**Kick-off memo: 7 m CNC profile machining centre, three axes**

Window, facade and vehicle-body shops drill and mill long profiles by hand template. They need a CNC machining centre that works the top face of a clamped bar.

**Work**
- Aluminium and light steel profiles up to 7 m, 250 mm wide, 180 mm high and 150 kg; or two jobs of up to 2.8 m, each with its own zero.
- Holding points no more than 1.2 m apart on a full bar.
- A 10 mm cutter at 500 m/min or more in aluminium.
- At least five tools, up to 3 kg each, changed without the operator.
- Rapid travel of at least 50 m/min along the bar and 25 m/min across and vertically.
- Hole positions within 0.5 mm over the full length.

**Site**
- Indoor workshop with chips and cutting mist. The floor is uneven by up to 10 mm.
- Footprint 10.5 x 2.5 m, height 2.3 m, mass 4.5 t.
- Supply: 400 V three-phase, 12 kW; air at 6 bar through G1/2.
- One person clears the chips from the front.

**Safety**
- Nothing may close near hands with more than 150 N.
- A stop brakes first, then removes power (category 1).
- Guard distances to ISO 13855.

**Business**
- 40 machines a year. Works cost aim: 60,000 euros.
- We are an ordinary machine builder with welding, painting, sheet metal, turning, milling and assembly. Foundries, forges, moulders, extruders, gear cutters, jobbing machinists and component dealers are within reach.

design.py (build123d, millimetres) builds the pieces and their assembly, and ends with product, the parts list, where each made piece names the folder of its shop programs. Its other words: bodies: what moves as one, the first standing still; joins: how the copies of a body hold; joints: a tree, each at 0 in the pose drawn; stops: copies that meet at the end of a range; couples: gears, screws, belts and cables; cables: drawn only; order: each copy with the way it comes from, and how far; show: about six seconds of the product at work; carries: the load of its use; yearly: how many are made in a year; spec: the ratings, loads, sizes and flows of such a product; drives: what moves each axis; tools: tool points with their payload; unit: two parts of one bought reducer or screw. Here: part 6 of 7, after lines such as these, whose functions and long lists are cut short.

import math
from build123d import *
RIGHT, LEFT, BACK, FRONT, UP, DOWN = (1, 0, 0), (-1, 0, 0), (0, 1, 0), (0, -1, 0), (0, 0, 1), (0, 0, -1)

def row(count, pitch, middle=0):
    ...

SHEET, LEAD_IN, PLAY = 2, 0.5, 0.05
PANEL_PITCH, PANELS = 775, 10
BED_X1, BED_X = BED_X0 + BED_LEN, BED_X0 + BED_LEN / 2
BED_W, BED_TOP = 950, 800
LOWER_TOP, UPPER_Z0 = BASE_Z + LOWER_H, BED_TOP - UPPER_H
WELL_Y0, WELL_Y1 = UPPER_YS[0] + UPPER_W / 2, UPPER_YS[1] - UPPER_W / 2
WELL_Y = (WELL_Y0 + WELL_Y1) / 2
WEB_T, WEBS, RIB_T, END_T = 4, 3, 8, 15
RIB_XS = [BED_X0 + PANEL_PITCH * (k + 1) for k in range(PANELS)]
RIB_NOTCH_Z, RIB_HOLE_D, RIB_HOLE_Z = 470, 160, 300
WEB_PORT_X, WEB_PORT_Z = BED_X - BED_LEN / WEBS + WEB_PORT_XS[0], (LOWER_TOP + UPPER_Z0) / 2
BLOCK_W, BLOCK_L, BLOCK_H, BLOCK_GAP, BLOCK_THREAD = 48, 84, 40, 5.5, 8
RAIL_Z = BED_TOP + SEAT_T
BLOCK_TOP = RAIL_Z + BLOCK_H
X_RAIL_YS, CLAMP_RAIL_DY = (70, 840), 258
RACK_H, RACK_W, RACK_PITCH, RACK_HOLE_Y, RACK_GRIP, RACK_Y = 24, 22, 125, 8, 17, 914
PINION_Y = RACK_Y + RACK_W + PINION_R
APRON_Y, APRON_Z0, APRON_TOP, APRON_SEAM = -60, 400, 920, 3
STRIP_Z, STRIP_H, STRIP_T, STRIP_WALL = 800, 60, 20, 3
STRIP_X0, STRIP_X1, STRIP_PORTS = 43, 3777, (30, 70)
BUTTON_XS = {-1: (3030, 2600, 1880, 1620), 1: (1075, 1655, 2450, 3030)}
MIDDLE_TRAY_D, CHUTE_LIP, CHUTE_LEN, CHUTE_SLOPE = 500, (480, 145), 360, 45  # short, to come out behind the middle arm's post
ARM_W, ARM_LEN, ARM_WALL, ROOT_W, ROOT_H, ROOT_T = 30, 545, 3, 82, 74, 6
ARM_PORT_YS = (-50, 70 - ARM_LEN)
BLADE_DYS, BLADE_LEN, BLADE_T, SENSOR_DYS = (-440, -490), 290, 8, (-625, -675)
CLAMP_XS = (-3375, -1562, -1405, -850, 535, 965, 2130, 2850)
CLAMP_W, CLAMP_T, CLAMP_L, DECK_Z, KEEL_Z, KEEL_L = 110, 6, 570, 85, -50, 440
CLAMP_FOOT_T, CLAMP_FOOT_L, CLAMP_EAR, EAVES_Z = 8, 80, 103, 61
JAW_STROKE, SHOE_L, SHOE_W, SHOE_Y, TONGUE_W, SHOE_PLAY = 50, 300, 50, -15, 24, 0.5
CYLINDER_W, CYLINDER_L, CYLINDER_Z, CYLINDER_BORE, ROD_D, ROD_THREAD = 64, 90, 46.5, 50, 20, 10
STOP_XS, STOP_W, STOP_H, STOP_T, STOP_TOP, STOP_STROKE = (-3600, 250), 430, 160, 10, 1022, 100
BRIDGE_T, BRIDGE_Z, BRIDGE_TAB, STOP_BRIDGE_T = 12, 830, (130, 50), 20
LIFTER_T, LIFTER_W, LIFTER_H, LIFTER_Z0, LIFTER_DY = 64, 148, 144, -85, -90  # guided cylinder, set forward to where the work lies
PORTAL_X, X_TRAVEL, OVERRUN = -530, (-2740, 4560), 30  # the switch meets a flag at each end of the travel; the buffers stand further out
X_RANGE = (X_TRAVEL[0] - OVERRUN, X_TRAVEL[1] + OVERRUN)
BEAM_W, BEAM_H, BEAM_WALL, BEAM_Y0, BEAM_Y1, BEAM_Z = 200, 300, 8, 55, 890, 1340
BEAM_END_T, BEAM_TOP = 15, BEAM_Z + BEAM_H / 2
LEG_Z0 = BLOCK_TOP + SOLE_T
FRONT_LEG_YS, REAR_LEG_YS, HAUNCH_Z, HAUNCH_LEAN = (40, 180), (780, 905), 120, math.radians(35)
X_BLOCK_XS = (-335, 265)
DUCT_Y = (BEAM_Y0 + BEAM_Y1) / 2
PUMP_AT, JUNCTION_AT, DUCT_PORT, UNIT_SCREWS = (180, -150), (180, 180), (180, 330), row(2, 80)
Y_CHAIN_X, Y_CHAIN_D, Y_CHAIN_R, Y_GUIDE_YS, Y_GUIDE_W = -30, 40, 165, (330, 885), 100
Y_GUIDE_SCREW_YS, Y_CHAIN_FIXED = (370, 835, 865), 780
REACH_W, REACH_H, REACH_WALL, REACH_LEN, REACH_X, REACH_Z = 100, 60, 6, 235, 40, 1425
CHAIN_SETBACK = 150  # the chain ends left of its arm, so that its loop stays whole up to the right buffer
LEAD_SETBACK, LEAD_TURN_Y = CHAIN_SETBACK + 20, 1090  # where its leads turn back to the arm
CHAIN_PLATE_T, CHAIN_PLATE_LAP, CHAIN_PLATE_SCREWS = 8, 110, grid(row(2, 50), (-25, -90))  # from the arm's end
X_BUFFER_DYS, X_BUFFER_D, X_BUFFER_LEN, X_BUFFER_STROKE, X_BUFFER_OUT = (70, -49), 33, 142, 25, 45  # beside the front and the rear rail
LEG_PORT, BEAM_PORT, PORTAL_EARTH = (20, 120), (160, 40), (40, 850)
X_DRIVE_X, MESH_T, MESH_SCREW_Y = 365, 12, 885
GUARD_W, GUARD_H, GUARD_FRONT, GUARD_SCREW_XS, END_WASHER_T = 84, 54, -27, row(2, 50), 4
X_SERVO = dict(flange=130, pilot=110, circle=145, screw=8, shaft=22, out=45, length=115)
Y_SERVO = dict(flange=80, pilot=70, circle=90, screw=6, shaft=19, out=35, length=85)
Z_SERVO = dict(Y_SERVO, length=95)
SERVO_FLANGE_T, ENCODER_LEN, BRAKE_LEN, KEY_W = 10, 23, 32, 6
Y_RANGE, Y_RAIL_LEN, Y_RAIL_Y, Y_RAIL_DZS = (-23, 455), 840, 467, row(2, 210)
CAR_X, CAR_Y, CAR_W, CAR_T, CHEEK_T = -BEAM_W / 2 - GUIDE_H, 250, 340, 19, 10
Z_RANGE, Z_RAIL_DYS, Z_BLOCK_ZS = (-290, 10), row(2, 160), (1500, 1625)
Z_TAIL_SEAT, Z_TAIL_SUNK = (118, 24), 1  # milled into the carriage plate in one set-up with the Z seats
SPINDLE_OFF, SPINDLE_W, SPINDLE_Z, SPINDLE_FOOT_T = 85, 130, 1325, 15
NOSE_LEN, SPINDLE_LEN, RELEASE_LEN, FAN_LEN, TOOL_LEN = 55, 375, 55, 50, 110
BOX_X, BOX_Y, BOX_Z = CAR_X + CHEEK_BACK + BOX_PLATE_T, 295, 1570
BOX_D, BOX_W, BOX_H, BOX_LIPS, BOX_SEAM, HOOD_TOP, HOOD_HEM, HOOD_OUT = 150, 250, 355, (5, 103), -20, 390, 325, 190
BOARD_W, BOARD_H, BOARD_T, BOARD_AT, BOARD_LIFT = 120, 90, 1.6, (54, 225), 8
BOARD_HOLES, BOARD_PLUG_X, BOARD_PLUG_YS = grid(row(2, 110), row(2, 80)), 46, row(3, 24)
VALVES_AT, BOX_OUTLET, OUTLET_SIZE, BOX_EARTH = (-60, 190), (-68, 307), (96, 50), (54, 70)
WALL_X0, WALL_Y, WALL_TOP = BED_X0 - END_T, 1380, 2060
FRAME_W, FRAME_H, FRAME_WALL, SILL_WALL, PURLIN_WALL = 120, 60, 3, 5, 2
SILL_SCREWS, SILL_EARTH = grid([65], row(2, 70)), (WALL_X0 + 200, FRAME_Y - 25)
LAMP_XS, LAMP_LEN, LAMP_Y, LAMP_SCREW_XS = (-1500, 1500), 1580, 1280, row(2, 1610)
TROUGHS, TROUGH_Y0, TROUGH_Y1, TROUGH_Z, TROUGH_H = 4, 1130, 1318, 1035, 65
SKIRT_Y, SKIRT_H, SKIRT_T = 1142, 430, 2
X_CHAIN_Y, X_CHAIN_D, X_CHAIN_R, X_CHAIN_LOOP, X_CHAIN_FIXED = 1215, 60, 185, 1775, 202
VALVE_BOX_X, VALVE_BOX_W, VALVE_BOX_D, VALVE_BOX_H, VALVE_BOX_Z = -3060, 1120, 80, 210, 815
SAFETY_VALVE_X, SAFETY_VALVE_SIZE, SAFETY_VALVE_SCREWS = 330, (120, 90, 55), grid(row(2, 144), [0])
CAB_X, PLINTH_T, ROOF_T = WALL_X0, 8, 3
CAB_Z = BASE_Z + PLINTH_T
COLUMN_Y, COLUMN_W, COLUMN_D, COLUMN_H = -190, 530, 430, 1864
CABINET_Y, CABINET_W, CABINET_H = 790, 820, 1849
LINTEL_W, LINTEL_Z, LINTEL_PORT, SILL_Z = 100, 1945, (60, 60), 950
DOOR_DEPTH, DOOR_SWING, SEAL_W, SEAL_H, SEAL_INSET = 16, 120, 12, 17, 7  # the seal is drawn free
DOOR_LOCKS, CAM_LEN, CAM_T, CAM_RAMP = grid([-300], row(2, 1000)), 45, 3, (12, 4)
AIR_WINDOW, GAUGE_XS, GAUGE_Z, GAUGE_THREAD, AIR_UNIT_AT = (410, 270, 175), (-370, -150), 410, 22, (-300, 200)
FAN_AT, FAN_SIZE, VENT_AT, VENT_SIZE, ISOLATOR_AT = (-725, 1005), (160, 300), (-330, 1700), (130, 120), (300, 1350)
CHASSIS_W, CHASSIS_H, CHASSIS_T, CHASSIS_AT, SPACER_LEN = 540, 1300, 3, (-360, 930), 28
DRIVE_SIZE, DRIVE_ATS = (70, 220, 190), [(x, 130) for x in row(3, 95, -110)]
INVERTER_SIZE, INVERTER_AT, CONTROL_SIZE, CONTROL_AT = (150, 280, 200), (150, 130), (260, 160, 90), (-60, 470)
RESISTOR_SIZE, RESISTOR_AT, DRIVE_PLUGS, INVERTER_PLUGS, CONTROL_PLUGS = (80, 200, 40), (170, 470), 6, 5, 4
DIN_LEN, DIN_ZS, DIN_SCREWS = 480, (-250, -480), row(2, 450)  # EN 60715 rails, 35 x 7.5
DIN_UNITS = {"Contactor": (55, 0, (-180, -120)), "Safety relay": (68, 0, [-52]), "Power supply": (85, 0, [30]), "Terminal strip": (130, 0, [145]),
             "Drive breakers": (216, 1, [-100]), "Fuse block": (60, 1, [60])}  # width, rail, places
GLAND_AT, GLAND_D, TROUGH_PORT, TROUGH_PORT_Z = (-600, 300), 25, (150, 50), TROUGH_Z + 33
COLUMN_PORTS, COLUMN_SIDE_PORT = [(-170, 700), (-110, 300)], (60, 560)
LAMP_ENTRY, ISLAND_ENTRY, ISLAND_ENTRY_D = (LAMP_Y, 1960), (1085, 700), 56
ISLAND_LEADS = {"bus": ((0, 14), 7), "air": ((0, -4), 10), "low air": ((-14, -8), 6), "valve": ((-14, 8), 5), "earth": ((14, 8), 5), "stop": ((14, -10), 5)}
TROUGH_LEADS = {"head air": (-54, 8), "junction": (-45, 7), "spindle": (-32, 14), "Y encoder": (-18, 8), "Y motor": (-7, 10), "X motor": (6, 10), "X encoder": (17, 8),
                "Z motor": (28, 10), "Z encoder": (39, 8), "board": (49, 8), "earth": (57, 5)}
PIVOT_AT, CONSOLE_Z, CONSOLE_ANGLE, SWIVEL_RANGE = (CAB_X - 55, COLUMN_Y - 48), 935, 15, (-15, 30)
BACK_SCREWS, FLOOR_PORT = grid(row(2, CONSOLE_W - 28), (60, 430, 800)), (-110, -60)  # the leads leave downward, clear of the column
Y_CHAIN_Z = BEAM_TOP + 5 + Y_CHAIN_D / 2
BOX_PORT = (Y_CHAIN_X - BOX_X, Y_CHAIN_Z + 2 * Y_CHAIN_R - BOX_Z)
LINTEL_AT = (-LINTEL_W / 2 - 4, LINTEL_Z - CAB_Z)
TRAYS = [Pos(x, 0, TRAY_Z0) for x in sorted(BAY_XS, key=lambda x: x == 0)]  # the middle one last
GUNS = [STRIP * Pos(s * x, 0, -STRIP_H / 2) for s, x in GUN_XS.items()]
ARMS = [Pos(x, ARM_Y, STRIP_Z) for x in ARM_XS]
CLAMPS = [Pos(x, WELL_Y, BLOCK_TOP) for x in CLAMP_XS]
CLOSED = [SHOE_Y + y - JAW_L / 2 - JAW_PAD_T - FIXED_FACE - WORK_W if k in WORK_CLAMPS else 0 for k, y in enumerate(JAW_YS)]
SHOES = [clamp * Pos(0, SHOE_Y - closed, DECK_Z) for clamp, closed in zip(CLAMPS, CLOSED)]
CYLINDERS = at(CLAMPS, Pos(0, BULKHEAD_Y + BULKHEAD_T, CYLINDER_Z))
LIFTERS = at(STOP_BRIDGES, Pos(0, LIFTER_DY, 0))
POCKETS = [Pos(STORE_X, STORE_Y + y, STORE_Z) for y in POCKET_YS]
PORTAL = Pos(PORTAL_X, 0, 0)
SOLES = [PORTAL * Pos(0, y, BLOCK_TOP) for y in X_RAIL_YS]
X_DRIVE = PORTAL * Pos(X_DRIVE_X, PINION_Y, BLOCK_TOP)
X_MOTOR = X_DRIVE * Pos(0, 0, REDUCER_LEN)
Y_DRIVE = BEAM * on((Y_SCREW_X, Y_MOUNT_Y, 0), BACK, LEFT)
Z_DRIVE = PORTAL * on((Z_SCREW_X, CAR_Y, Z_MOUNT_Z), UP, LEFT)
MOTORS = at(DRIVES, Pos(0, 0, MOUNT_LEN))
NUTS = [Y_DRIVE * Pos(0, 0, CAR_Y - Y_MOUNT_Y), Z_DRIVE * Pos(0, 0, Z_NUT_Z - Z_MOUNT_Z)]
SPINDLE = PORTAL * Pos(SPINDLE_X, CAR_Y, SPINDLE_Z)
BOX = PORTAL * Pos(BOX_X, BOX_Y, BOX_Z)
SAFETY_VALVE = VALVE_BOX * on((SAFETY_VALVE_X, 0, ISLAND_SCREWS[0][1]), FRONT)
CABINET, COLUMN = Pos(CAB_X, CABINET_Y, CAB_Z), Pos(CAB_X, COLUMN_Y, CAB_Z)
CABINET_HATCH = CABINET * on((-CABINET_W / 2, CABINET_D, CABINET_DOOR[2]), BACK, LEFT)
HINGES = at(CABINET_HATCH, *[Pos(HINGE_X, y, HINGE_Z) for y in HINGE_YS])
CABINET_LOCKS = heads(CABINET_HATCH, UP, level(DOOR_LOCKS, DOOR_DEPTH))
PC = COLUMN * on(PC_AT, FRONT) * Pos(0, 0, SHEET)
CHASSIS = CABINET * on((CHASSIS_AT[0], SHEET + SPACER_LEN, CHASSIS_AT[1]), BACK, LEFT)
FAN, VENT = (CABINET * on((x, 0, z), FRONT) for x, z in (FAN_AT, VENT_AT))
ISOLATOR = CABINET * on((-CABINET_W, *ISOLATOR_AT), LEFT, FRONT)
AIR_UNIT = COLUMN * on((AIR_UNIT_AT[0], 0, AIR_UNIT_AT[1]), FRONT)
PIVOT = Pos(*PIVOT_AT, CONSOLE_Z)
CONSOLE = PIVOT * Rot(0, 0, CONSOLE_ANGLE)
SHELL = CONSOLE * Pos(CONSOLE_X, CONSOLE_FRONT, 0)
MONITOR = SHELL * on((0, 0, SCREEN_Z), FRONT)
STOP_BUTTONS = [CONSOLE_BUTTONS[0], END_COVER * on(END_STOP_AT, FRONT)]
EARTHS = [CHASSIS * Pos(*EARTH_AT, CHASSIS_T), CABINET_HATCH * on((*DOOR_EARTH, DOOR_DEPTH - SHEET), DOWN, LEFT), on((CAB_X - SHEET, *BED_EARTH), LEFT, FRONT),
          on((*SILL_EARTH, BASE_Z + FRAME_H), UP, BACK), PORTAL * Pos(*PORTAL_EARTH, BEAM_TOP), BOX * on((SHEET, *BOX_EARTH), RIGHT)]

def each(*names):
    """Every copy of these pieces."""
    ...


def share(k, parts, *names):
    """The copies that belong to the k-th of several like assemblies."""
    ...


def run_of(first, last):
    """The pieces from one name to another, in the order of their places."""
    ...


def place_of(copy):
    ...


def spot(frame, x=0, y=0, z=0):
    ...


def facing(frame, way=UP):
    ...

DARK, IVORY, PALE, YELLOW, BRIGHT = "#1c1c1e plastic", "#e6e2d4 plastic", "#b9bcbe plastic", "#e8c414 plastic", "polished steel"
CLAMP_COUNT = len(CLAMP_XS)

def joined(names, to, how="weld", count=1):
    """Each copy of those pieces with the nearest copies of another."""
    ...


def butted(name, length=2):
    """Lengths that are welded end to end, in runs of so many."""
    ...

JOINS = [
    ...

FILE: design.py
    *joined("Spindle dowel", "Slide plate", "press"), *joined("Standoff", "Head box", "press"), *joined("Duct nut", "Duct", "press"), *joined("Chassis nut", "Chassis", "press"),
    ["Left sill-1", "Right sill-1", "weld"], ["Left top beam-1", "Right top beam-1", "weld"], *butted("Girt"),
    *[join for to in ("Left sill, Right sill", "Left top beam, Right top beam", "Girt") for join in joined(", ".join(each("Wall post")[:-1]), to)],
    *joined("End rail", each("Wall post")[-1]), ["End rail-1", "Right sill-1", "weld"], ["End rail-2", "Right top beam-1", "weld"], ["Foot plug-2", "End rail-1", "weld"],
    *joined("Cabinet front, Cabinet back", "Cabinet plinth"), *joined("Cabinet front, Cabinet back", "Cabinet roof"), *joined("Cabinet back, Lintel, Recess panel, Corner strip, Chassis spacer", "Cabinet front"),
    *joined("Column front, Column back, Air box", "Column plinth"), *joined("Column front, Column back", "Column roof"), *joined("Column back, Air box, Air box roof, Swivel lug, Lug backer", "Column front"),
    *joined("Lintel, Recess panel, Side table", "Column back"), *joined("Air box roof", "Air box"), *joined("Table leg", "Side table"), ["Foot plug-3", "Table leg-1", "weld"],
    *joined(", ".join(DIN_UNITS), "Cabinet rail", "snap"), *joined("Door seal", "Cabinet door", "glue"),
    *[[nut, sheet, "press"] for k, sheet in enumerate(each("Cabinet back", "Cabinet door")) for nut in share(k, 2, "Hinge nut")],
    *joined("Console floor, Console plate, Desk, Desk floor, Desk side", "Console shell"), *joined("Desk floor, Desk side", "Desk"),
    *[[bush, f"{wall}-1", "press"] for bush, wall in zip(each("Outlet grommet", "Lintel grommet", "Entry frame", "Island entry", "Lamp entry", "Column plug", "Wall bush", "Cord bush", "Strip bush"), [
        "Head box", "Cabinet front", "Column back", *["Cabinet front"] * 3, *["Column front"] * 4, "Console floor", "Duct lid", "Portal beam", "Front cap", "Front sole",
        "Desk floor", *["Left strip"] * 4, *["Right strip"] * 4])],
    *joined("Arm bush", "Arm", "press"),
]

# A clamp is pushed along until it meets a zero stop, a bridge or the foot of the next clamp, wherever that one stands.
CLAMP_PITCH = CLAMP_EAR + CLAMP_W / 2 - CLAMP_T


def clamp_ends(k):
    x, body = CLAMP_XS[k], f"Clamp body-{k + 1}"
    left = [(stop + CLAMP_W / 2 - x, body, f"Stop plate-{n + 1}") for n, stop in enumerate(STOP_XS) if stop < x]
    right = [(place_of(bridge).position.X - thickness - CLAMP_W / 2 - x, body, bridge) for bridge, thickness in (("Stop bridge-2", STOP_BRIDGE_T), ("Bridge-1", BRIDGE_T)) if place_of(bridge).position.X > x]
    left += [(CLAMP_XS[n] + CLAMP_PITCH - x, f"Brake foot-{k + 1}", f"Brake foot-{n + 1}") for n in range(k)]
    right += [(CLAMP_XS[n] - CLAMP_PITCH - x, f"Brake foot-{k + 1}", f"Brake foot-{n + 1}") for n in range(k + 1, CLAMP_COUNT)]
    return max(left), min(right)


def clamp_reach(k):
    """How far a clamp goes to the right when those ahead of it have been pushed on."""
    gap, _, ahead = clamp_ends(k)[1]
    return gap + (clamp_reach(k + 1) if ahead.startswith("Brake foot") else 0)


def joint(name, kind, on_body, moves, frame, axis, **more):
    return {"name": name, "type": kind, "on": on_body, "moves": moves, "at": spot(frame), "axis": list(axis), **more}


JAW_RANGES = [[closed - JAW_STROKE, closed] for closed in CLOSED]
JOINTS = [
    joint("X", "slide", "frame", "portal", SOLES[0], RIGHT, range=list(X_RANGE)),
    joint("Y", "slide", "portal", "carriage", NUTS[0], BACK, range=list(Y_RANGE)),
    joint("Z", "slide", "carriage", "slide", NUTS[1], UP, range=list(Z_RANGE), after={"X": 300}),
    joint("spindle", "hinge", "slide", "spindle", SPINDLE, DOWN),
    joint("pinion", "hinge", "portal", "pinion", X_DRIVE, UP),
    joint("x rotor", "hinge", "portal", "x rotor", X_MOTOR, UP),
    joint("y screw", "hinge", "portal", "y screw", Y_DRIVE, BACK),
    joint("z screw", "hinge", "carriage", "z screw", Z_DRIVE, UP),
    *[joint(f"clamp {k + 1}", "slide", "frame", f"clamp {k + 1}", clamp, RIGHT, range=[end[0] for end in clamp_ends(k)],
            holds_by=[f"Rail brake-{k + 1}", f"Bed rail-{7 + (CLAMP_XS[k] > BED_X)}"]) for k, clamp in enumerate(CLAMPS)],
    *[joint(f"jaw {k + 1}", "slide", f"clamp {k + 1}", f"jaw {k + 1}", shoe, BACK, range=JAW_RANGES[k]) for k, shoe in enumerate(SHOES)],
    *[joint(f"stop {k + 1}", "slide", "frame", f"stop {k + 1}", lifter * Pos(LIFTER_T / 2, 0, 0), UP, range=[-STOP_STROKE, 0]) for k, lifter in enumerate(LIFTERS)],
    joint("swivel", "hinge", "frame", "console", PIVOT, UP, range=list(SWIVEL_RANGE), holds_by=["Disc springs-2", "Swivel lug-2"]),
    joint("door", "hinge", "frame", "door", HINGES[1], UP, range=[0, DOOR_SWING], after={"door lock 1": 90, "door lock 2": 90}, holds_by="hand"),
    *[joint(f"door lock {n}", "hinge", "door", f"door cam {n}", lock, BACK, range=[0, 90], holds_by=[f"Door cam-{n}", f"Door lock-{n}"]) for n, lock in enumerate(CABINET_LOCKS, 1)],
]
STOPS = [{"joint": name, "at": end, "between": [a, b]} for name, end, a, b in [
    *[("X", end, "Front sole-1", f"X buffer-{2 * n + 1}") for n, end in enumerate(X_RANGE)],
    *[("Y", end, f"Cheek-{n + 1}", f"Y buffer-{n + 1}") for n, end in enumerate(Y_RANGE)],
    *[("Z", end, "Nut housing-2", f"Buffer-{n + 1}") for n, end in enumerate(Z_RANGE)],
    *[(f"clamp {k + 1}", *end) for k in range(CLAMP_COUNT) for end in clamp_ends(k)],
    *[(f"jaw {k + 1}", end, f"Jaw shoe-{k + 1}", f"Clamp body-{k + 1}") for k in range(CLAMP_COUNT) for end in JAW_RANGES[k]],
    *[(f"stop {n}", end, f"Stop rods-{n}", f"Stop cylinder-{n}") for n in (1, 2) for end in (-STOP_STROKE, 0)],
    *[("swivel", end, "Limit screw-2", "Swivel lug-2") for end in SWIVEL_RANGE],
    ("door", 0, "Door seal-1", "Cabinet back-1"), ("door", DOOR_SWING, "Moving leaf-2", "Fixed leaf-2"),
    *[(f"door lock {n}", end, f"Door cam-{n}", f"Door lock-{n}") for n in (1, 2) for end in (0, 90)],
]]

# ---------------------------------------------------------------- Order of assembly

REACH = 2500
PAST_END_WALL = [(0, -300, 0), (-100, 0, 0), (0, 0, REACH)]


def together(way, *names, travel=REACH):
    """Copies that go in at one step."""
    return [{"put": each(*names), "from": list(way), "travel": travel}]


def singly(way, *names, travel=REACH):
    return [step for copy in each(*names) for step in together(way, copy, travel=travel)]


def by_path(path, *names):
    """From its place outward."""
    return [{"put": each(*names), "path": [list(move) for move in path]}]


def axially(*names, way=UP, travel=150):
    """Each kind along its own axis, as screws go in."""
    steps = {}
    for name in names:
        for copy in each(name):
            steps.setdefault((copy.rsplit("-", 1)[0], *facing(place_of(copy), way)), []).append(copy)
    return [step for (_, *axis), batch in steps.items() for step in together(axis, *batch, travel=travel)]


def group(name, *steps):
    return [{"group": name, "steps": [step for part in steps for step in part]}]


def clamp_steps(k):
    def mine(*names):
        return share(k, CLAMP_COUNT, *names)
    return [*together(RIGHT, *mine("Clamp block", "Rail brake"), travel=BED_X1 + 300 - CLAMP_XS[k]),
            *group(f"shoe {k + 1}", together(UP, *mine("Jaw shoe")), together(FRONT, *mine("Shoe guide")), axially(*mine("Rod coupling", "Rod coupling screw"))),
            *group(f"clamp {k + 1}", singly(DOWN, *mine("Clamp body", "Clamp side", "Jaw plate", "Clamp foot", "Brake foot", "Clamp bulkhead")), axially(*mine("Jaw dowel")),
                   by_path([(0, -30, 0), (0, 0, -REACH)], f"@shoe {k + 1}"), axially(*mine("Shoe guide screw"))), *together(UP, f"@clamp {k + 1}")]


def screw_drive_steps(k, axis, outward):
    """Screw and nut go in from the tail end, then everything at the motor end, then the tail bearing."""
    def mine(*names):
        return share(k, 2, *names)
    inward = [-v for v in outward]
    return [*group(f"{axis} screw", together(outward, f"{axis} ball screw", f"{axis} ball nut"), together(outward, *mine("Nut housing")), axially(*mine("Nut screw"))), *together(inward, f"@{axis} screw"),
            *together(outward, *mine("Motor bracket")), *[step for n in (2 * k + 1, 2 * k + 2) for step in together(outward, f"Thrust inner ring-{n}", f"Thrust outer ring-{n}")],
            *axially(*mine("Retainer", "Retainer screw", "Locknut", "Coupling")), *together(outward, *(name for name in run_of("Y motor", "Z encoder") if name[0] == axis)), *axially(*mine("Motor screw")),
            *by_path([(-2 * Z_TAIL_SUNK, 0, 0), [REACH * v for v in inward]], f"{axis} tail block"), *axially(f"{axis} tail screw"), *together(inward, *mine("Tail inner ring", "Tail outer ring")), *together(inward, *mine("Bearing cap")),
            *axially(*mine("Cap screw")), *axially(("Y buffer", "Buffer")[k], travel=60)]


def from_ends(name):
    return [*together(FRONT, *each(name)[::2]), *together(BACK, *each(name)[1::2])]


def tray_steps(k, *path):
    tray = each("Chip tray", "Middle tray")[k]
    return [*group(f"tray {k + 1}", together(UP, tray), *[axially(*share(k, len(TRAYS), name), way=way) for name, way in (("Handle rose", UP), ("Tray handle", FRONT), ("Handle screw", UP))]),
            *by_path(path, f"@tray {k + 1}")]


ORDER = [
    # The bed is welded, then stood on its jacks
    *together(UP, "Foot tube"), *from_ends("Foot boss"), *together(FRONT, "Tray runner", "Middle runner"), *singly(UP, "Lower beam"), *together(UP, "Bed rib"),
    *together(UP, "Chip chute"), *together(UP, "Hose tray"), *singly(UP, "Bed web", "Upper beam"),
    *together(LEFT, "Bed end-1"), *together(RIGHT, "Bed end-2"), *singly(UP, "Bed seat", "Rack seat"), *together(UP, "Buffer stand", "Home flag", "Stop bridge", "Bridge"), *together(UP, "Stand gusset"),
    *together(FRONT, "Apron bracket", "Arm gusset", "Lock keeper"), *singly(UP, "Apron carrier"), *together(FRONT, "Arm pad"),
    *from_ends("Jack nut"), *together(DOWN, "Jack screw"), *together(DOWN, "Foot pad"),
    *singly(UP, "Bed rail", "Rack"), *axially("Bed rail screw", "Rack screw"), *singly(UP, "Rail cover"), *axially("Web bush", travel=12),
    *axially("X buffer", travel=X_BUFFER_LEN), *axially("Buffer nut", travel=X_BUFFER_LEN - X_BUFFER_OUT),
    # Zero stops, tool rack and clamps
    *by_path([(60, 0, 0), (0, 0, REACH)], "Stop cylinder-1", "Stop rods-1"), *by_path([(60, 0, 0), (0, 0, REACH)], "Stop cylinder-2", "Stop rods-2"), *axially("Stop cylinder screw"),
    *together(UP, "Stop plate", "Tool rack"), *axially("Stop screw", "Tool rack screw"), *together(UP, "Tool fork"), *axially("Fork screw"),
    *[step for k in range(CLAMP_COUNT) for step in clamp_steps(k)], *axially("Clamp screw"),
    *[step for k in range(CLAMP_COUNT) for step in together(BACK, *share(k, CLAMP_COUNT, "Clamp cylinder", "Clamp piston"))], *axially("Cylinder screw"),
    *together(UP, "Fixed jaw", "Moving jaw"), *axially("Jaw screw"), *together(UP, "Jaw pad"), *axially("Pad screw", travel=40),
    *together(RIGHT, "X block", travel=BED_X1 - PORTAL_X + 600),
    # The portal is built on the bench
    *group("carriage", singly(LEFT, "Carriage plate", "Z seat"), singly(UP, "Carriage roof"), singly(FRONT, "Cheek-1"), singly(BACK, "Cheek-2"), singly(RIGHT, "Box plate"),
           axially(*share(1, 3, "Datum pin"), "Cheek screw")),
    *group("slide", together(LEFT, "Slide plate"), axially(*share(2, 3, "Datum pin"))),
    *group("X drive", together(UP, "Mesh plate"), together(UP, *run_of("Reducer case", "Reducer output")), axially("Reducer screw"), singly(DOWN, "Pinion", "Pinion washer", "Pinion screw"),
           together(UP, "X motor", "X rotor", "X encoder"), axially("X motor screw")),
    *group("duct", together(UP, "Duct"), axially("Duct nut", travel=20)),
    *group("duct lid", together(UP, "Duct lid"), together(DOWN, "Grease pump", "Junction box"), axially("Duct unit screw")),
    *group("head box", together(UP, "Head box"), together(LEFT, "Standoff"), together(RIGHT, "Head board"), axially("Board screw"), together(UP, "Head valves"), axially("Head valve screw", "Y chain end", "Y chain screw", "Outlet grommet")),
    *group("portal", together(UP, "Portal beam"), singly(FRONT, "Beam front"), singly(BACK, "Beam rear", "Chain arm"), singly(LEFT, "Y seat"), singly(RIGHT, "@duct", "Duct end"),
           singly(DOWN, "Front cap", "Rear cap", "Leg face", "Leg back", "Leg side", "Wing", "Haunch side", "Haunch", "Front sole", "Rear sole"), axially(*share(0, 3, "Datum pin"), "Haunch screw"),
           by_path([(40, 0, 0), (0, 0, REACH)], "Wall bush-6"), by_path([(0, 0, -110), (0, -REACH, 0)], "Wall bush-7"), together(DOWN, "Wall bush-8", "Home switch-1"),
           by_path([(0, 0, 100), (0, -REACH, 0)], "Switch nut-1"), singly(LEFT, "Home switch-2", "Switch nut-2"),
           together(UP, "Chain plate"), axially("Chain plate screw"),
           together(UP, "@duct lid", "Chain guide", "Chain end", "Earth lug-5"), together(UP, "Y chain anchor"), axially("Duct screw", "Duct lip screw", "Guide screw", "Chain end screw", "Earth screw-5"),
           together(LEFT, "Y rail"), axially("Y rail screw"), together(FRONT, "Y block"), screw_drive_steps(0, "Y", BACK),
           together(LEFT, "@carriage"), axially("Carriage screw", *share(0, 2, "Housing screw")), together(LEFT, "Home switch-3"), by_path([(30, 0, 0), (0, 0, REACH)], "Switch nut-3"),
           together(LEFT, "Z rail"), axially("Z rail screw"), by_path([(0, 0, -525), (-REACH, 0, 0)], "Z block-2", "Z block-4"), by_path([(0, 0, -400), (-REACH, 0, 0)], "Z block-1", "Z block-3"),
           screw_drive_steps(1, "Z", UP),
           together(LEFT, "@slide"), axially("Slide screw", *share(1, 2, "Housing screw"), "Spindle dowel"),
           together(LEFT, *run_of("Spindle housing", "Spindle fan")), axially("Spindle screw"), together(LEFT, "Mist bottle"), axially("Bottle screw"),
           together(RIGHT, "@head box"), axially("Head box screw", "Earth lug-6", "Earth screw-6"), together(RIGHT, "Head box lid"), axially("Lid screw"), together(UP, "Hood"), axially("Hood screw"),
           together(FRONT, "Beam face", "Leg cover"), axially("Face screw", "Hatch", "Hatch screw", "Leg cover screw")),
    *together(UP, "@portal"), *[step for k, end in enumerate((-1, 1) * 2) for step in by_path([(0, 0, 60), (end * 300, 0, 0), (0, 0, REACH)], *share(k, 4, "Sole screw"))],
    *together(BACK, "@X drive"), *axially("Mesh washer", "Mesh screw"), *together(BACK, "Pinion guard"), *axially("Guard screw"),
    # Rear wall and end wall
    *group("wall", singly(UP, "Left sill", "Right sill", "End rail-1"), together(DOWN, "Foot plug-2"), together(UP, "Wall post"), singly(UP, "Girt", "Left top beam", "Right top beam", "End rail-2"),
           singly(DOWN, "Foot nut-2", "Levelling foot-2"), axially("Earth lug-4", "Earth screw-4"), by_path(PAST_END_WALL, "Valve skirt", "Skirt"), by_path(PAST_END_WALL, "Trough"),
           by_path([(0, 0, 150), (0, -REACH, 0)], "Chain anchor"), axially("Trough screw"),
           together(FRONT, "Valve island", "Safety valve"), axially("Island screw", "Safety valve screw"), together(FRONT, "Valve box"), axially("Valve box screw"),
           together(FRONT, "Lamp-1", "Lamp tube-1"), together(FRONT, "Lamp-2", "Lamp tube-2"), axially("Lamp screw")),
    *together(BACK, "@wall"), *axially("Sill screw"), *[step for k in (0, 1) for step in by_path([(0, 0, -16), (0, REACH, 0)], *each("Sill nut")[k::2])],
    *singly(BACK, "Wall sheet"), *axially("Wall screw", "Wall foot screw"),
    *group("end cover", together(FRONT, "End cover"), axially("Stop legend-2", "Stop button-2", "Button nut-4")), *together(FRONT, "@end cover"), *axially("End cover screw"), *together(RIGHT, "End panel"), *axially("End panel screw"),
    # Apron, strip, arms and trays
    *[step for k in range(PANELS) for step in (*group(f"panel {k + 1}", singly(FRONT, f"Apron panel-{k + 1}", f"Panel lock-{k + 1}"), singly(BACK, f"Lock cam-{k + 1}")),
                                               *by_path([(0, 0, 16), (0, -REACH, 0)], f"@panel {k + 1}"))],
    *[step for k, strip in enumerate(("Left strip", "Right strip")) for step in group(strip.lower(), together(FRONT, strip), axially(*share(k, 2, "Button plate", "Clamp button", "Strip nut")))],
    *axially("Panel screw"), *together(FRONT, "@left strip", "@right strip"), *axially("Strip screw"), *together(FRONT, "Blow gun"), *axially("Gun screw", travel=40),
    *[step for k in range(3) for step in (
        *group(f"arm {k + 1}", singly(BACK, *share(k, 3, "Arm", "Arm collar", "Arm root")), singly(UP, f"Blade pad-{k + 1}"),
               singly(DOWN, "Arm post", "Foot plug-1", "Foot nut-1", "Levelling foot-1") * (k == 1)), *together(FRONT, f"@arm {k + 1}"))],
    *axially("Arm screw", "Arm plug", "Collar screw"), *together(UP, "Arm blade"), *axially("Blade knob", "Blade screw", "Light barrier", "Reflector", "Sensor screw"),
    *[step for k in range(len(TRAYS) - 1) for step in tray_steps(k, (0, -REACH, 0))], *tray_steps(len(TRAYS) - 1, (0, -MIDDLE_TRAY_D - 5, 0), (0, 0, 200), (PANEL_PITCH, 0, 0), (0, -REACH, 0)),
    # Cabinet and console
    *group("chassis", together(BACK, "Chassis"), axially("Chassis nut"), together(BACK, "Axis drive", "Inverter", "Controller", "Braking resistor", "Cabinet rail"), axially("Unit screw", "Earth lug-1", "Earth screw-1", "Earth nut-1"),
           together(BACK, *DIN_UNITS)),
    *group("cabinet door", together(BACK, "Cabinet door"), axially(*share(1, 2, "Hinge nut")), together(FRONT, "Door seal"), axially("Earth screw-2", "Earth lug-2", "Earth nut-2", "Door lock", "Door lock nut"), together(FRONT, "Door cam"),
           *[together(BACK, *share(k, len(HINGES), "Fixed leaf", "Moving leaf")) for k in range(len(HINGES))], axially(*share(1, 2, "Hinge screw"))),
    *group("cabinet back", together(BACK, "Cabinet back"), axially(*share(0, 2, "Hinge nut"), travel=20)),
    *group("cabinet", together(UP, "Cabinet plinth", "Column plinth"), singly(UP, "Cabinet front", "@cabinet back", "Column front", "Column back", "Recess panel", "Corner strip", "Lintel"), together(UP, "Chassis spacer", "Lug backer"),
           together(UP, "Cabinet roof", "Column roof"), singly(FRONT, "Air box", "Air box roof", "Swivel lug"), singly(LEFT, "Side table"), singly(DOWN, "Table leg", "Foot plug-3"),
           together(DOWN, *each("Foot nut")[2:]), together(DOWN, *each("Levelling foot")[2:], "Mains gland"), together(RIGHT, "Entry frame"),
           by_path([(0, 20, 0), (-300, 0, -300), (0, REACH, 0)], "Lintel grommet-1"), by_path([(0, -20, 0), (0, -190, -500), (-REACH, 0, 0)], "Lintel grommet-2")),
    *together(LEFT, "@cabinet"), *axially("Cabinet screw"), *[step for name in ("Earth lug-3", "Earth screw-3") for step in by_path([(-300, 0, 0), (0, REACH, 0)], name)],
    *together(BACK, "@chassis"), *axially("Chassis screw", "Filter fan", "Outlet filter", "Grille screw", "Isolator", "Isolator screw"),
    *by_path([[CAM_LEN / 2 * v for v in facing(CABINET_HATCH, RIGHT)], (0, REACH, 0)], "@cabinet door"), *axially(*share(0, 2, "Hinge screw")),
    *by_path([(0, -120, 0), (-REACH, 0, 0)], "Industrial PC"), *axially("PC screw"), *together(LEFT, "Column door"), *axially("Column door screw"),
    *together(FRONT, "Air unit"), *axially("Air unit screw", "Gauge"), *by_path([(0, 30, 0), (0, 0, -200), (0, -REACH, 0)], "Gauge nut"),
    *group("console", together(UP, "Console floor"), singly(UP, "Console shell", "Console plate"), singly(facing(SHELL, FRONT), "Desk floor", "Desk", "Desk side"), together(facing(MONITOR), "Monitor", "Screen", "Screen gasket"),
           axially("Monitor screw", "Keyboard", "Keyboard screw", "Pendant", "Pendant screw", "Stop legend-1", "Stop button-1", "Reset button", "Start button", *each("Button nut")[:-1]),
           together(facing(SHELL, BACK), "Console back"), axially("Console screw")),
    *together(FRONT, "@console"), *together(FRONT, "Friction washer"), *axially("Disc springs", "Pivot screw", "Limit screw"),
    *axially("Island entry", "Lamp entry", "Column plug", *each("Wall bush")[:5], "Cord bush", "Arm bush", "Strip bush", travel=12),
    # Tools and work
    *by_path([(0, 0, -120), (-300, 0, 0), (0, 0, REACH)], "Tool holder-1", "Cutter-1"),
    *[step for n in range(2, len(POCKETS) + 1) for step in by_path([(-80, 0, 0), (0, 0, REACH)], f"Tool holder-{n}", f"Cutter-{n}")],
    *together(UP, "Workpiece"),
]

# ---------------------------------------------------------------- Cables and hoses

def cable(d, *stretches, finish="black rubber"):
    """A stretch is a body and its corners; a corner bends on four diameters, or on the radius that follows it."""
    corners = [(body, Vector(*p[:3]), p[3] if len(p) > 3 else 4 * d) for body, *points in stretches for p in points]
    legs = [b[1] - a[1] for a, b in zip(corners, corners[1:])]
    through = [(corners[0][0], corners[0][1], legs[0])]
    for k, (body, corner, radius) in enumerate(corners[1:-1], 1):
        before, after = legs[k - 1], legs[k]
        cut = min(radius * math.tan(math.radians(before.get_angle(after)) / 2), before.length * (0.49 if k > 1 else 0.95), after.length * (0.49 if k < len(legs) - 1 else 0.95))
        through += [(body, corner - before.normalized() * cut, before)] * (cut > 0.5) + [(body, corner + after.normalized() * cut, after)]
    through.append((corners[-1][0], corners[-1][1], legs[-1]))
    return {"d": d, "finish": finish, "through": [[body, [round(v, 1) for v in p], [round(v, 3) for v in way.normalized()]] for body, p, way in through]}


def seen(frame, *points):
    """Corners that are given in a frame."""
    return [(*spot(frame, *p[:3]), *p[3:]) for p in points]


def plug(size, place, port, ports, out, side=0):
    """From a plug on a unit of the chassis, straight out."""
    y, z = place[1] + row(ports, size[1] / ports)[port], CHASSIS_T + size[2] + 14
    return seen(CHASSIS, (place[0] + side, y, z), (place[0] + side, y, out))


def terminal(name, x, side, out, drop=70, copy=0):
    """From a terminal on top of a unit on a rail (side 1) or under it (-1), out into the cabinet."""
    _, rail, xs = DIN_UNITS[name]
    x, z = x + xs[copy], DIN_ZS[rail]
    return seen(CHASSIS, (x, z + side * 45, 35), (x, z + side * drop, 35), (x, z + side * drop, out))


def drive_plug(k, port, out, side=0):
    return plug(DRIVE_SIZE, DRIVE_ATS[k], port, DRIVE_PLUGS, out, side)


def inverter_plug(port, out, side=0):
    return plug(INVERTER_SIZE, INVERTER_AT, port, INVERTER_PLUGS, out, side)


def control_plug(port, out, side=0):
    return plug(CONTROL_SIZE, CONTROL_AT, port, CONTROL_PLUGS, out, side)


def link(d, first, second, finish="black rubber"):
    """Between two units in the cabinet."""
    return cable(d, ("frame", *first, *second[::-1]), finish=finish)


def island_entry(lead):
    """Straight out through the cabinet's wall."""
    (dy, dz), _ = ISLAND_LEADS[lead]
    return [(CAB_X + x, ISLAND_ENTRY[0] + dy, ISLAND_ENTRY[1] + dz) for x in (-70, 70)]


def to_valves(lead, x, *end):
    """Along the skirt and up into the valve box."""
    _, y, z = island_entry(lead)[1]
    return [*island_entry(lead), (VALVE_BOX_X + x, y, z), (VALVE_BOX_X + x, SKIRT_Y - 30, VALVE_BOX_Z - 20), *end]


X_CHAIN_Z, X_CHAIN_TOP = TROUGH_Z + SHEET + X_CHAIN_D / 2 + 1, REACH_Z + REACH_H / 2 + CHAIN_PLATE_T + X_CHAIN_D / 2 + 4
LOOP_X, LOOP_Y, CHAIN_END_X = X_CHAIN_LOOP + X_CHAIN_R, 0, PORTAL_X + REACH_X - CHAIN_SETBACK
SMALL_CHAIN_Y, SMALL_LOOP_X, BIGHT_Y = WELL_Y1 - 25, 1795, 60
HOSE, PALE_WIRE, EARTH = "#2a5fb4 plastic", "#8a8d90 plastic", "#7fae2a plastic"

def x_chain(lane):
    """From the anchor round the loop and back, sagging, to the portal."""
    y, top = X_CHAIN_Y + lane, X_CHAIN_Z + 2 * X_CHAIN_R + 8
    return [("frame", (X_CHAIN_FIXED + 35, y, X_CHAIN_Z), (LOOP_X, y, X_CHAIN_Z, X_CHAIN_R), (LOOP_X, y, top + 12, X_CHAIN_R), (X_CHAIN_LOOP - 600, y, top - 40, 3000)),
            ("portal", (CHAIN_END_X + 1070, y, top - 35, 3000), (CHAIN_END_X + 340, y, X_CHAIN_TOP, 800), (CHAIN_END_X + 45, y, X_CHAIN_TOP))]


def y_chain(lane):
    x, top = Y_CHAIN_X + lane, Y_CHAIN_Z + 2 * Y_CHAIN_R
    return [("portal", *seen(PORTAL, (x, Y_CHAIN_FIXED, Y_CHAIN_Z), (x, Y_GUIDE_YS[0] + 300, Y_CHAIN_Z))),
            ("carriage", *seen(PORTAL, (x, LOOP_Y - 7, Y_CHAIN_Z, Y_CHAIN_R), (x, LOOP_Y - 7, top, Y_CHAIN_R), (x, BOX_Y - BOX_W / 2, top)))]


def to_portal(start, lead, x, *rest, turn_y=LEAD_TURN_Y):
    """From a plug in the cabinet through the trough and the X chain, and round the chain's end toward x on the portal."""
    lane = TROUGH_LEADS[lead][0]
    y, out = X_CHAIN_Y + lane, x - LEAD_SETBACK
    return [("frame", *start, (CAB_X - 100, y, X_CHAIN_Z)), *x_chain(lane), ("portal", *seen(PORTAL, (out, y, X_CHAIN_TOP), (out, turn_y, X_CHAIN_TOP), *rest))]


def to_head(start, lead, across_):
    x = Y_CHAIN_X + across_
    return [*to_portal(start, lead, x, (x, Y_GUIDE_YS[1] + 50, Y_CHAIN_Z)), *y_chain(across_)]


def socket(frame, servo, z, length, out=45):
    """Into a motor's socket."""
    x = 1 - servo["flange"] / 2 - length
    return seen(frame, (x - out, 0, z), (x, 0, z))


def power_socket(frame, servo, out=45):
    return socket(frame, servo, servo["length"] - 18, 22, out)


def signal_socket(frame, servo, brake=0, out=45):
    return socket(frame, servo, servo["length"] + brake + ENCODER_LEN / 2, 20, out)


def x_motor_lead(start, lead, x, end):
    return cable(TROUGH_LEADS[lead][1], *to_portal(start, lead, x, (x, PINION_Y, X_CHAIN_TOP), (x, PINION_Y, end[0][2])), ("portal", *end))


def y_motor_lead(start, lead, end):
    """Down beside the chain's plate, and under it over the motor."""
    x, y, z = end[0][0] - PORTAL_X, end[0][1], REACH_Z - 10
    return cable(TROUGH_LEADS[lead][1], *to_portal(start, lead, x, (x - LEAD_SETBACK, y, z), (x, y, z), turn_y=y), ("portal", *end))


def over_spindle(d, first, y, top, *end, finish="black rubber"):
    """Out of the junction box, under the hood and in an arch down to the slide; the arch's bight pays out the Z stroke."""
    z, x = BOX_OUTLET[1] + (10 if top > 1930 else -10), -HOOD_OUT - 45
    return cable(d, *first, ("carriage", *seen(BOX, (30, y, z), (x, y, z, 45), (x, y + 90, top - BOX_Z, 45), (x, BIGHT_Y, top - BOX_Z, 45))),
                 ("slide", *seen(SPINDLE, (min(end[0][0], -80), BOX_Y - CAR_Y + BIGHT_Y, top - SPINDLE_Z, 45), (end[0][0], end[0][1], top - SPINDLE_Z, 45), *end)), finish=finish)


def from_board(k):
    y, z = BOARD_AT[0] + BOARD_PLUG_YS[k], BOARD_AT[1] - BOARD_PLUG_X
    return [("carriage", *seen(BOX, (BOARD_LIFT + 14, y, z), (70, y, z), (70, y - 60, BOX_OUTLET[1])))]


def from_valves(y):
    return [("carriage", *seen(BOX, (25, VALVES_AT[0] + y, VALVES_AT[1] + 30), (25, VALVES_AT[0] + y, VALVES_AT[1] + 50)))]


def to_column(start, lane, *rest):
    """From the cabinet through the lintel into the column."""
    x, z = CAB_X + LINTEL_AT[0] + lane, LINTEL_Z
    return ("frame", *start, (x, CABINET_Y + 330, z), (x, COLUMN_Y + 260, z), *rest)


def to_console(d, first, lane, *rest):
    """Out of the column's front and up through the console's floor, with a loop for its swing."""
    x, z, (port_x, port_y) = CAB_X + COLUMN_PORTS[0][0] + lane, CAB_Z + COLUMN_PORTS[0][1], FLOOR_PORT
    return cable(d, first, ("frame", (x, COLUMN_Y + 80, z), (x, COLUMN_Y - 45, z), (x, COLUMN_Y - 45, z - 110)),
                 ("console", *seen(CONSOLE, (port_x + lane, port_y, z - 110 - CONSOLE_Z), (port_x + lane, port_y, 60)), *seen(SHELL, *rest)))


def from_island(x, drop=0):
    """Down from the valve island, through the bed's rear web into the well."""
    z, lane = WEB_PORT_Z - drop, x / (10 if drop else 3.2)
    return [(VALVE_BOX_X + x, SKIRT_Y - 30, VALVE_BOX_Z + 65), (VALVE_BOX_X + x, SKIRT_Y - 30, z - lane / 4), (WEB_PORT_X + lane, SKIRT_Y - 110, z), (WEB_PORT_X + lane, WELL_Y + lane, z)]


def clamp_hose(k):
    """Along the hose tray, with a rolling loop for the clamp's travel."""
    lead = from_island(row(CLAMP_COUNT + 2, 28)[k])
    x, (start, y, _), z = CLAMP_XS[k], lead[-1], RIB_NOTCH_Z + SHEET + 4.5
    loop = x + clamp_reach(k) / 2 + 150
    under = spot(CYLINDERS[k], 0, 20, -CYLINDER_W / 2)
    return cable(8, ("frame", *lead, (start + 200, y, z), (loop, y, z, 60), (loop, y, z + 130, 60)), (f"clamp {k + 1}", (x, y, z + 130), (x, under[1], BED_TOP + 10), under), finish=HOSE)


def stop_hose(k):
    lead = from_island(row(CLAMP_COUNT + 2, 28)[CLAMP_COUNT + k])
    under, (start, y, _), z = spot(LIFTERS[k], LIFTER_T / 2, 0, LIFTER_Z0), lead[-1], RIB_NOTCH_Z + SHEET + 4.5
    in_tray = [(start + 200, y, z), (under[0] - 150, y, z)] * (under[0] > start)
    return cable(8, ("frame", *lead, *in_tray, (*under[:2], WEB_PORT_Z + 40), under), finish=HOSE)


def coiled_hose(side, x, z, turns):
    """From a blow gun's grip, coiled, then under the apron, along the lower beam and through both webs to the island's supply."""
    start, lead, gap = Vector(*spot(GUNS[side], 130, 0, -146)), from_island(280 * side - 140, 16), (LOWER_TOP + APRON_Z0) / 2
    first, lane = start + Vector(70, 0, -70), 30 + 10 * side
    along, (port_x, _, port_z) = Vector(x, -45, z) - first, lead[-1]
    feed = cable(8, ("frame", (x, -45, z), (x + 20, -45, gap), (x + 20, lane, gap), (x - 300, lane, gap + 35), (port_x + 100, lane, gap + 35), (port_x, lane - 14, port_z), *lead[::-1]))
    coil = [(first + along * (n / 4 / turns) + Vector(0, 28 * math.cos(n * math.pi / 2), 28 * math.sin(n * math.pi / 2) - 110 * math.sin(math.pi * n / 4 / turns)),
             (0, -math.sin(n * math.pi / 2), math.cos(n * math.pi / 2))) for n in range(1, 4 * turns - 1)]
    return {"d": 8, "finish": "#202020 plastic", "through": [["frame", [round(v, 1) for v in p], [round(v) for v in way]] for p, way in [(start, DOWN), *coil]] + feed["through"][1:]}


def into_arm(k):
    """From under an arm's root, through the arm, to its light barrier."""
    return seen(ARMS[k], (0, ARM_PORT_YS[0], -70), *[(0, y, 0) for y in ARM_PORT_YS], (0, ARM_PORT_YS[1], -60), (-45, 20 - ARM_LEN, -60), (-45, -10 - ARM_LEN, 70), (0, -15 - ARM_LEN, 70), (0, sum(SENSOR_DYS) / 2 + 36, 70))


STRIP_Y, STRIP_LOW = APRON_Y - STRIP_T / 2 - 1, STRIP_Z - STRIP_H / 2
BUTTON_ROW = sorted(s * x for s in (-1, 1) for x in BUTTON_XS[s])


def strip_hole(x, rise):
    return [(x, STRIP_Y + 1, STRIP_LOW - rise - 14), (x, STRIP_Y + 1, STRIP_LOW + rise, 15)]


def under_arm(inset, rise):
    """From the left strip to the right one."""
    return [*strip_hole(-STRIP_X0 - inset, rise)[::-1], *strip_hole(STRIP_X0 + inset, rise)]


def out_of_column(start, lane):
    y, z = COLUMN_Y + COLUMN_SIDE_PORT[0], CAB_Z + COLUMN_SIDE_PORT[1] + lane
    return to_column(start, 15 + lane, (CAB_X - 70, y, z), (CAB_X + 35, y, z))


PC_PORTS = [seen(PC, (x, -60, 120), (x, -60, 190)) for x in row(4, 30)]
ISOLATOR_TERMINALS = [seen(ISOLATOR, (0, y, -75), (0, y, -160)) for y in (-18, 18)]
DUCT_WAY = [(DUCT_PORT[0], DUCT_Y + DUCT_PORT[1], BEAM_TOP + 40), (DUCT_PORT[0], DUCT_Y + DUCT_PORT[1], BEAM_TOP - 35), (JUNCTION_AT[0], DUCT_Y + JUNCTION_AT[1] + 80, BEAM_TOP - 35)]
TERMINAL_BOX = (-SPINDLE_W / 2 - 15, SPINDLE_LEN - 10)
LAMP_Z = WALL_TOP - FRAME_H - 25


def air_line(lane, port):
    """From the air unit through its place in the column's port, and through the lintel into the cabinet."""
    x, z = CAB_X + LINTEL_AT[0] + lane, LINTEL_Z - 18
    across_, rise = (COLUMN_PORTS[1][k] - AIR_UNIT_AT[k] + port[k] for k in (0, 1))
    return [*seen(AIR_UNIT, (83, 1.5 * lane, 38), (across_, 1.5 * lane, 38), (across_, rise, 60), (across_, rise, -100)), (x - 56, COLUMN_Y + 200, z), (x, COLUMN_Y + 300, z), (x, CABINET_Y + 420, z)]


def down_the_leg(dx, dy):
    """From the duct through the beam into the front leg."""
    y, z = BEAM_PORT[0] + dy, BEAM_Z + BEAM_PORT[1] + dx
    return [(BEAM_W / 2 + 50, y, z), (LEG_PORT[0] + dx, y, z), (LEG_PORT[0] + dx, LEG_PORT[1] + dy, BEAM_Z - 80), (LEG_PORT[0] + dx, LEG_PORT[1] + dy, LEG_Z0 + 180)]


def to_junction(lane):
    """Under the grease pump, to the front of the junction box."""
    x, y = BEAM_W / 2 + 50 + lane, DUCT_Y + JUNCTION_AT[1] - 80
    return [(x, BEAM_PORT[0] + 60, BEAM_TOP - 130), (x, y - 60, BEAM_TOP - 130), (x, y - 40, BEAM_TOP - 35), (x, y, BEAM_TOP - 35)]


def grease_line(rear, side):
    """To the inner end of an X block: in front through the leg, at the rear out of the duct's lid and down behind the leg."""
    s, low, rail = 2 * side - 1, BLOCK_TOP - 10, X_RAIL_YS[rear]
    x, y, z, end = PUMP_AT[0] + 6 * s, DUCT_Y + PUMP_AT[1], BEAM_TOP - 80, X_BLOCK_XS[side] - s * BLOCK_L / 2
    if rear:
        port, back = DUCT_Y + DUCT_PORT[1] + 7, REAR_LEG_YS[1] + 12
        way = [(x, y + 75, z), (x, port, z), (x, port, BEAM_TOP + 25), (x, back, BEAM_TOP + 25), (x, back, LEG_Z0 + 60), (end - 50 * s, back, LEG_Z0 + 20), (end - 50 * s, back, low)]
    else:
        way = [(x, y - 75, z), (x, BEAM_PORT[0] + 30, z), *down_the_leg(5 * s, -5), (LEG_PORT[0] + 5 * s, LEG_PORT[1] - 5, low), (end - 50 * s, LEG_PORT[1] - 5, low)]
    return cable(4, ("portal", *seen(PORTAL, *way, (end - 50 * s, rail, low), (end, rail, low))), finish=DARK)


def rack_grease_line():
    """Out of the duct's lid and down behind the rear leg, into the pinion's guard."""
    x, y, z, port, low = PUMP_AT[0], DUCT_Y + PUMP_AT[1], BEAM_TOP - 90, DUCT_Y + DUCT_PORT[1] - 8, RAIL_Z + RACK_H / 2
    down, back = X_DRIVE_X - 125, PINION_Y + GUARD_FRONT + 5
    return cable(4, ("portal", *seen(PORTAL, (x, y + 75, z), (x, port, z), (x, port, BEAM_TOP + 60), (down, back, BEAM_TOP + 60), (down, back, low), (X_DRIVE_X - GUARD_W / 2, back, low))), finish=DARK)


def to_lug(k):
    return seen(EARTHS[k], (0, 70, 3), (0, 20, 3))


CABLES = [
    *[cable(X_CHAIN_D, *x_chain(lane), finish=DARK) for lane in row(2, X_CHAIN_D)],
    *[cable(Y_CHAIN_D, *y_chain(lane), finish=DARK) for lane in row(2, Y_CHAIN_D)],
    cable(35, ("frame", (RIB_XS[6] + RIB_T / 2, SMALL_CHAIN_Y, BED_TOP - 45), (SMALL_LOOP_X, SMALL_CHAIN_Y, BED_TOP - 45, 110), (SMALL_LOOP_X, SMALL_CHAIN_Y, BED_TOP + 235, 110)),
          ("clamp 6", *seen(CLAMPS[5], (250, SMALL_CHAIN_Y - WELL_Y, DECK_Z + 45, 300), (40, SMALL_CHAIN_Y - WELL_Y, DECK_Z + 19))), finish=DARK),
    # 400 V
    cable(16, ("frame", *seen(CABINET, (-1100, GLAND_AT[1], 9 - CAB_Z), (*GLAND_AT, 9 - CAB_Z), (*GLAND_AT, 300), (-590, 330, ISOLATOR_AT[1] - 18)), ISOLATOR_TERMINALS[0][0])),
    link(14, ISOLATOR_TERMINALS[1], terminal("Terminal strip", 50, 1, 330, 110)),
    link(14, terminal("Terminal strip", -45, 1, 190, 105), terminal("Contactor", 0, 1, 190, 105)),
    link(14, terminal("Contactor", -10, -1, 35, 100)[:2], terminal("Contactor", 20, -1, 35, 100, copy=1)[:2]),
    link(14, terminal("Contactor", 0, 1, 215, 100, copy=1), terminal("Drive breakers", 90, 1, 215, 100)),
    link(6, terminal("Terminal strip", -20, -1, 140), terminal("Power supply", 20, -1, 140)),
    *[link(8, terminal("Drive breakers", 54 * k - 81, -1, 250 + 10 * k, 85), drive_plug(k, 3, 250 + 10 * k)) for k in range(3)],
    link(10, terminal("Drive breakers", 81, -1, 285, 90), inverter_plug(2, 285)),
    link(8, inverter_plug(4, 260), plug(RESISTOR_SIZE, RESISTOR_AT, 0, 1, 260)),
    cable(7, ("frame", *terminal("Terminal strip", 0, 1, 460), (CAB_X - 80, *LAMP_ENTRY), (CAB_X + 100, *LAMP_ENTRY), (CAB_X + 200, LAMP_Y, LAMP_Z), (LAMP_XS[0] - LAMP_LEN / 2, LAMP_Y, LAMP_Z)), finish=PALE_WIRE),
    cable(7, ("frame", (LAMP_XS[0] + LAMP_LEN / 2, LAMP_Y, LAMP_Z), (LAMP_XS[1] - LAMP_LEN / 2, LAMP_Y, LAMP_Z)), finish=PALE_WIRE),
    # Earth, from the bar of the terminal strip
    cable(5, ("frame", *terminal("Terminal strip", 55, -1, 35)[:2], *to_lug(0)), finish=EARTH),
    cable(5, ("frame", *terminal("Terminal strip", 40, -1, 300), *seen(EARTHS[1], (-20, 130, 250, 60), (-20, -40, 120, 60))), ("door", *seen(EARTHS[1], (0, 160, 60, 40)), *to_lug(1)), finish=EARTH),
    cable(5, ("frame", *terminal("Terminal strip", 25, -1, 200, 110), *seen(EARTHS[2], (-50, 140, 30)), *to_lug(2)), finish=EARTH),
    cable(5, ("frame", *terminal("Terminal strip", 10, -1, 279, 120), *island_entry("earth"), (CAB_X + 70, SILL_EARTH[1] - 100, 300), (CAB_X + 70, SILL_EARTH[1], 260), *to_lug(3)), finish=EARTH),
    cable(5, *to_portal(terminal("Terminal strip", 25, 1, 452), "earth", 14, (14, 1000, X_CHAIN_TOP)), ("portal", *to_lug(4)), finish=EARTH),
    cable(5, ("portal", *to_lug(4)[::-1], *seen(PORTAL, (Y_CHAIN_X + 2, PORTAL_EARTH[1] + 70, Y_CHAIN_Z))), *y_chain(2),
          ("carriage", *seen(BOX, (BOX_PORT[0] + 2, -20, BOX_PORT[1]), (40, BOX_EARTH[0], BOX_EARTH[1] + 90)), *to_lug(5)), finish=EARTH),
    # 24 V and the field bus
    link(7, terminal("Power supply", 0, -1, 35, 80)[:2], terminal("Fuse block", -10, 1, 35, 80)[:2]),
    link(5, terminal("Fuse block", 24, 1, 230), control_plug(2, 230)),
    link(5, terminal("Fuse block", -24, 1, 125), terminal("Safety relay", 25, -1, 125)),
    link(5, terminal("Fuse block", 24, -1, 200), seen(FAN, (0, -132, -40), (0, -170, -40), (0, -132, -190))),
    *[link(5, terminal("Fuse block", 10 * k - 24, -1, 300 + 7 * k), drive_plug(k, 5, 300 + 7 * k)) for k in range(3)],
    *[link(5, control_plug(1, 235 + 6 * k, 6 * k - 9), drive_plug(k, 2, 235 + 6 * k), PALE_WIRE) for k in range(3)],
    link(5, control_plug(1, 255, 9), inverter_plug(1, 255), PALE_WIRE),
    cable(7, ("frame", *control_plug(0, 265, 6), *to_valves("bus", -200, (VALVE_BOX_X - 200, SKIRT_Y - 30, VALVE_BOX_Z + 110), (VALVE_BOX_X - 148, SKIRT_Y - 30, VALVE_BOX_Z + 110)))),
    # The stop circuit, each lead with two channels
    *[link(5, terminal("Safety relay", -15 - 10 * k, -1, 125 + 10 * k), terminal("Contactor", 20 - 30 * k, -1, 125 + 10 * k, copy=k)) for k in (0, 1)],
    *[link(5, terminal("Safety relay", 6 * k - 30, 1, 280 + 6 * k), drive_plug(k, 4, 280 + 6 * k)) for k in range(3)],
    link(5, terminal("Safety relay", 30, 1, 270), inverter_plug(3, 270)), link(6, terminal("Safety relay", 22, 1, 350), control_plug(3, 350)),
    cable(5, ("frame", *terminal("Safety relay", 0, -1, 251, 120), *to_valves("valve", SAFETY_VALVE_X - 35, *seen(SAFETY_VALVE, (-35, -45, 30))))),
    cable(5, ("frame", *terminal("Safety relay", 10, -1, 279, 138), *island_entry("stop"), (WEB_PORT_X - 200, 1050, WEB_PORT_Z + 30), (WEB_PORT_X, 1050, WEB_PORT_Z + 30), (WEB_PORT_X, 25, WEB_PORT_Z + 30),
              *seen(STOP_BUTTONS[1], (-100, WEB_PORT_Z + 30 - STRIP_Z, APRON_Y - 25), (0, -200, -62), (0, 0, -62), (0, 0, -44)))),
    cable(4, ("frame", *air_line(-16, (0, -9)), (CAB_X - 200, CABINET_Y + 380, 1700), *control_plug(3, 380, 7)[::-1])),
    # Motors and encoders
    x_motor_lead(drive_plug(0, 0, 400), "X motor", -40, power_socket(X_MOTOR, X_SERVO)), x_motor_lead(drive_plug(0, 1, 410), "X encoder", -52, signal_socket(X_MOTOR, X_SERVO)),
    y_motor_lead(drive_plug(1, 0, 385), "Y motor", power_socket(MOTORS[0], Y_SERVO)), y_motor_lead(drive_plug(1, 1, 375), "Y encoder", signal_socket(MOTORS[0], Y_SERVO)),
    cable(10, *to_head(drive_plug(2, 0, 420), "Z motor", -10), ("carriage", *seen(BOX, (60, -45, BOX_PORT[1]), (5, -45, BOX_OUTLET[1])), *power_socket(MOTORS[1], Z_SERVO, 30))),
    cable(8, *to_head(drive_plug(2, 1, 430), "Z encoder", 22), ("carriage", *seen(BOX, (92, -45, BOX_PORT[1]), (92, -45, BOX_H + 14)), *signal_socket(MOTORS[1], Z_SERVO, BRAKE_LEN))),
    over_spindle(14, [*to_head(inverter_plug(0, 360), "spindle", -26), ("carriage", *seen(BOX, (44, 10, BOX_PORT[1]), (135, 10, BOX_OUTLET[1] + 10), (135, -102, BOX_OUTLET[1] + 10)))],
                 -102, 1950, (TERMINAL_BOX[0], 5, TERMINAL_BOX[1] + 60), (TERMINAL_BOX[0], 5, TERMINAL_BOX[1])),
    # Sensors, valves and fan of the portal and the head
    cable(8, *to_head(control_plug(0, 440, -6), "board", 12), ("carriage", *seen(BOX, (82, BOARD_AT[0], BOARD_AT[1] + BOARD_PLUG_X), (BOARD_LIFT + 14, BOARD_AT[0], BOARD_AT[1] + BOARD_PLUG_X))), finish=PALE_WIRE),
    cable(7, *to_portal(control_plug(0, 345), "junction", 5, (DUCT_PORT[0], 940, BEAM_TOP + 40)), ("portal", *seen(PORTAL, *DUCT_WAY)), finish=PALE_WIRE),
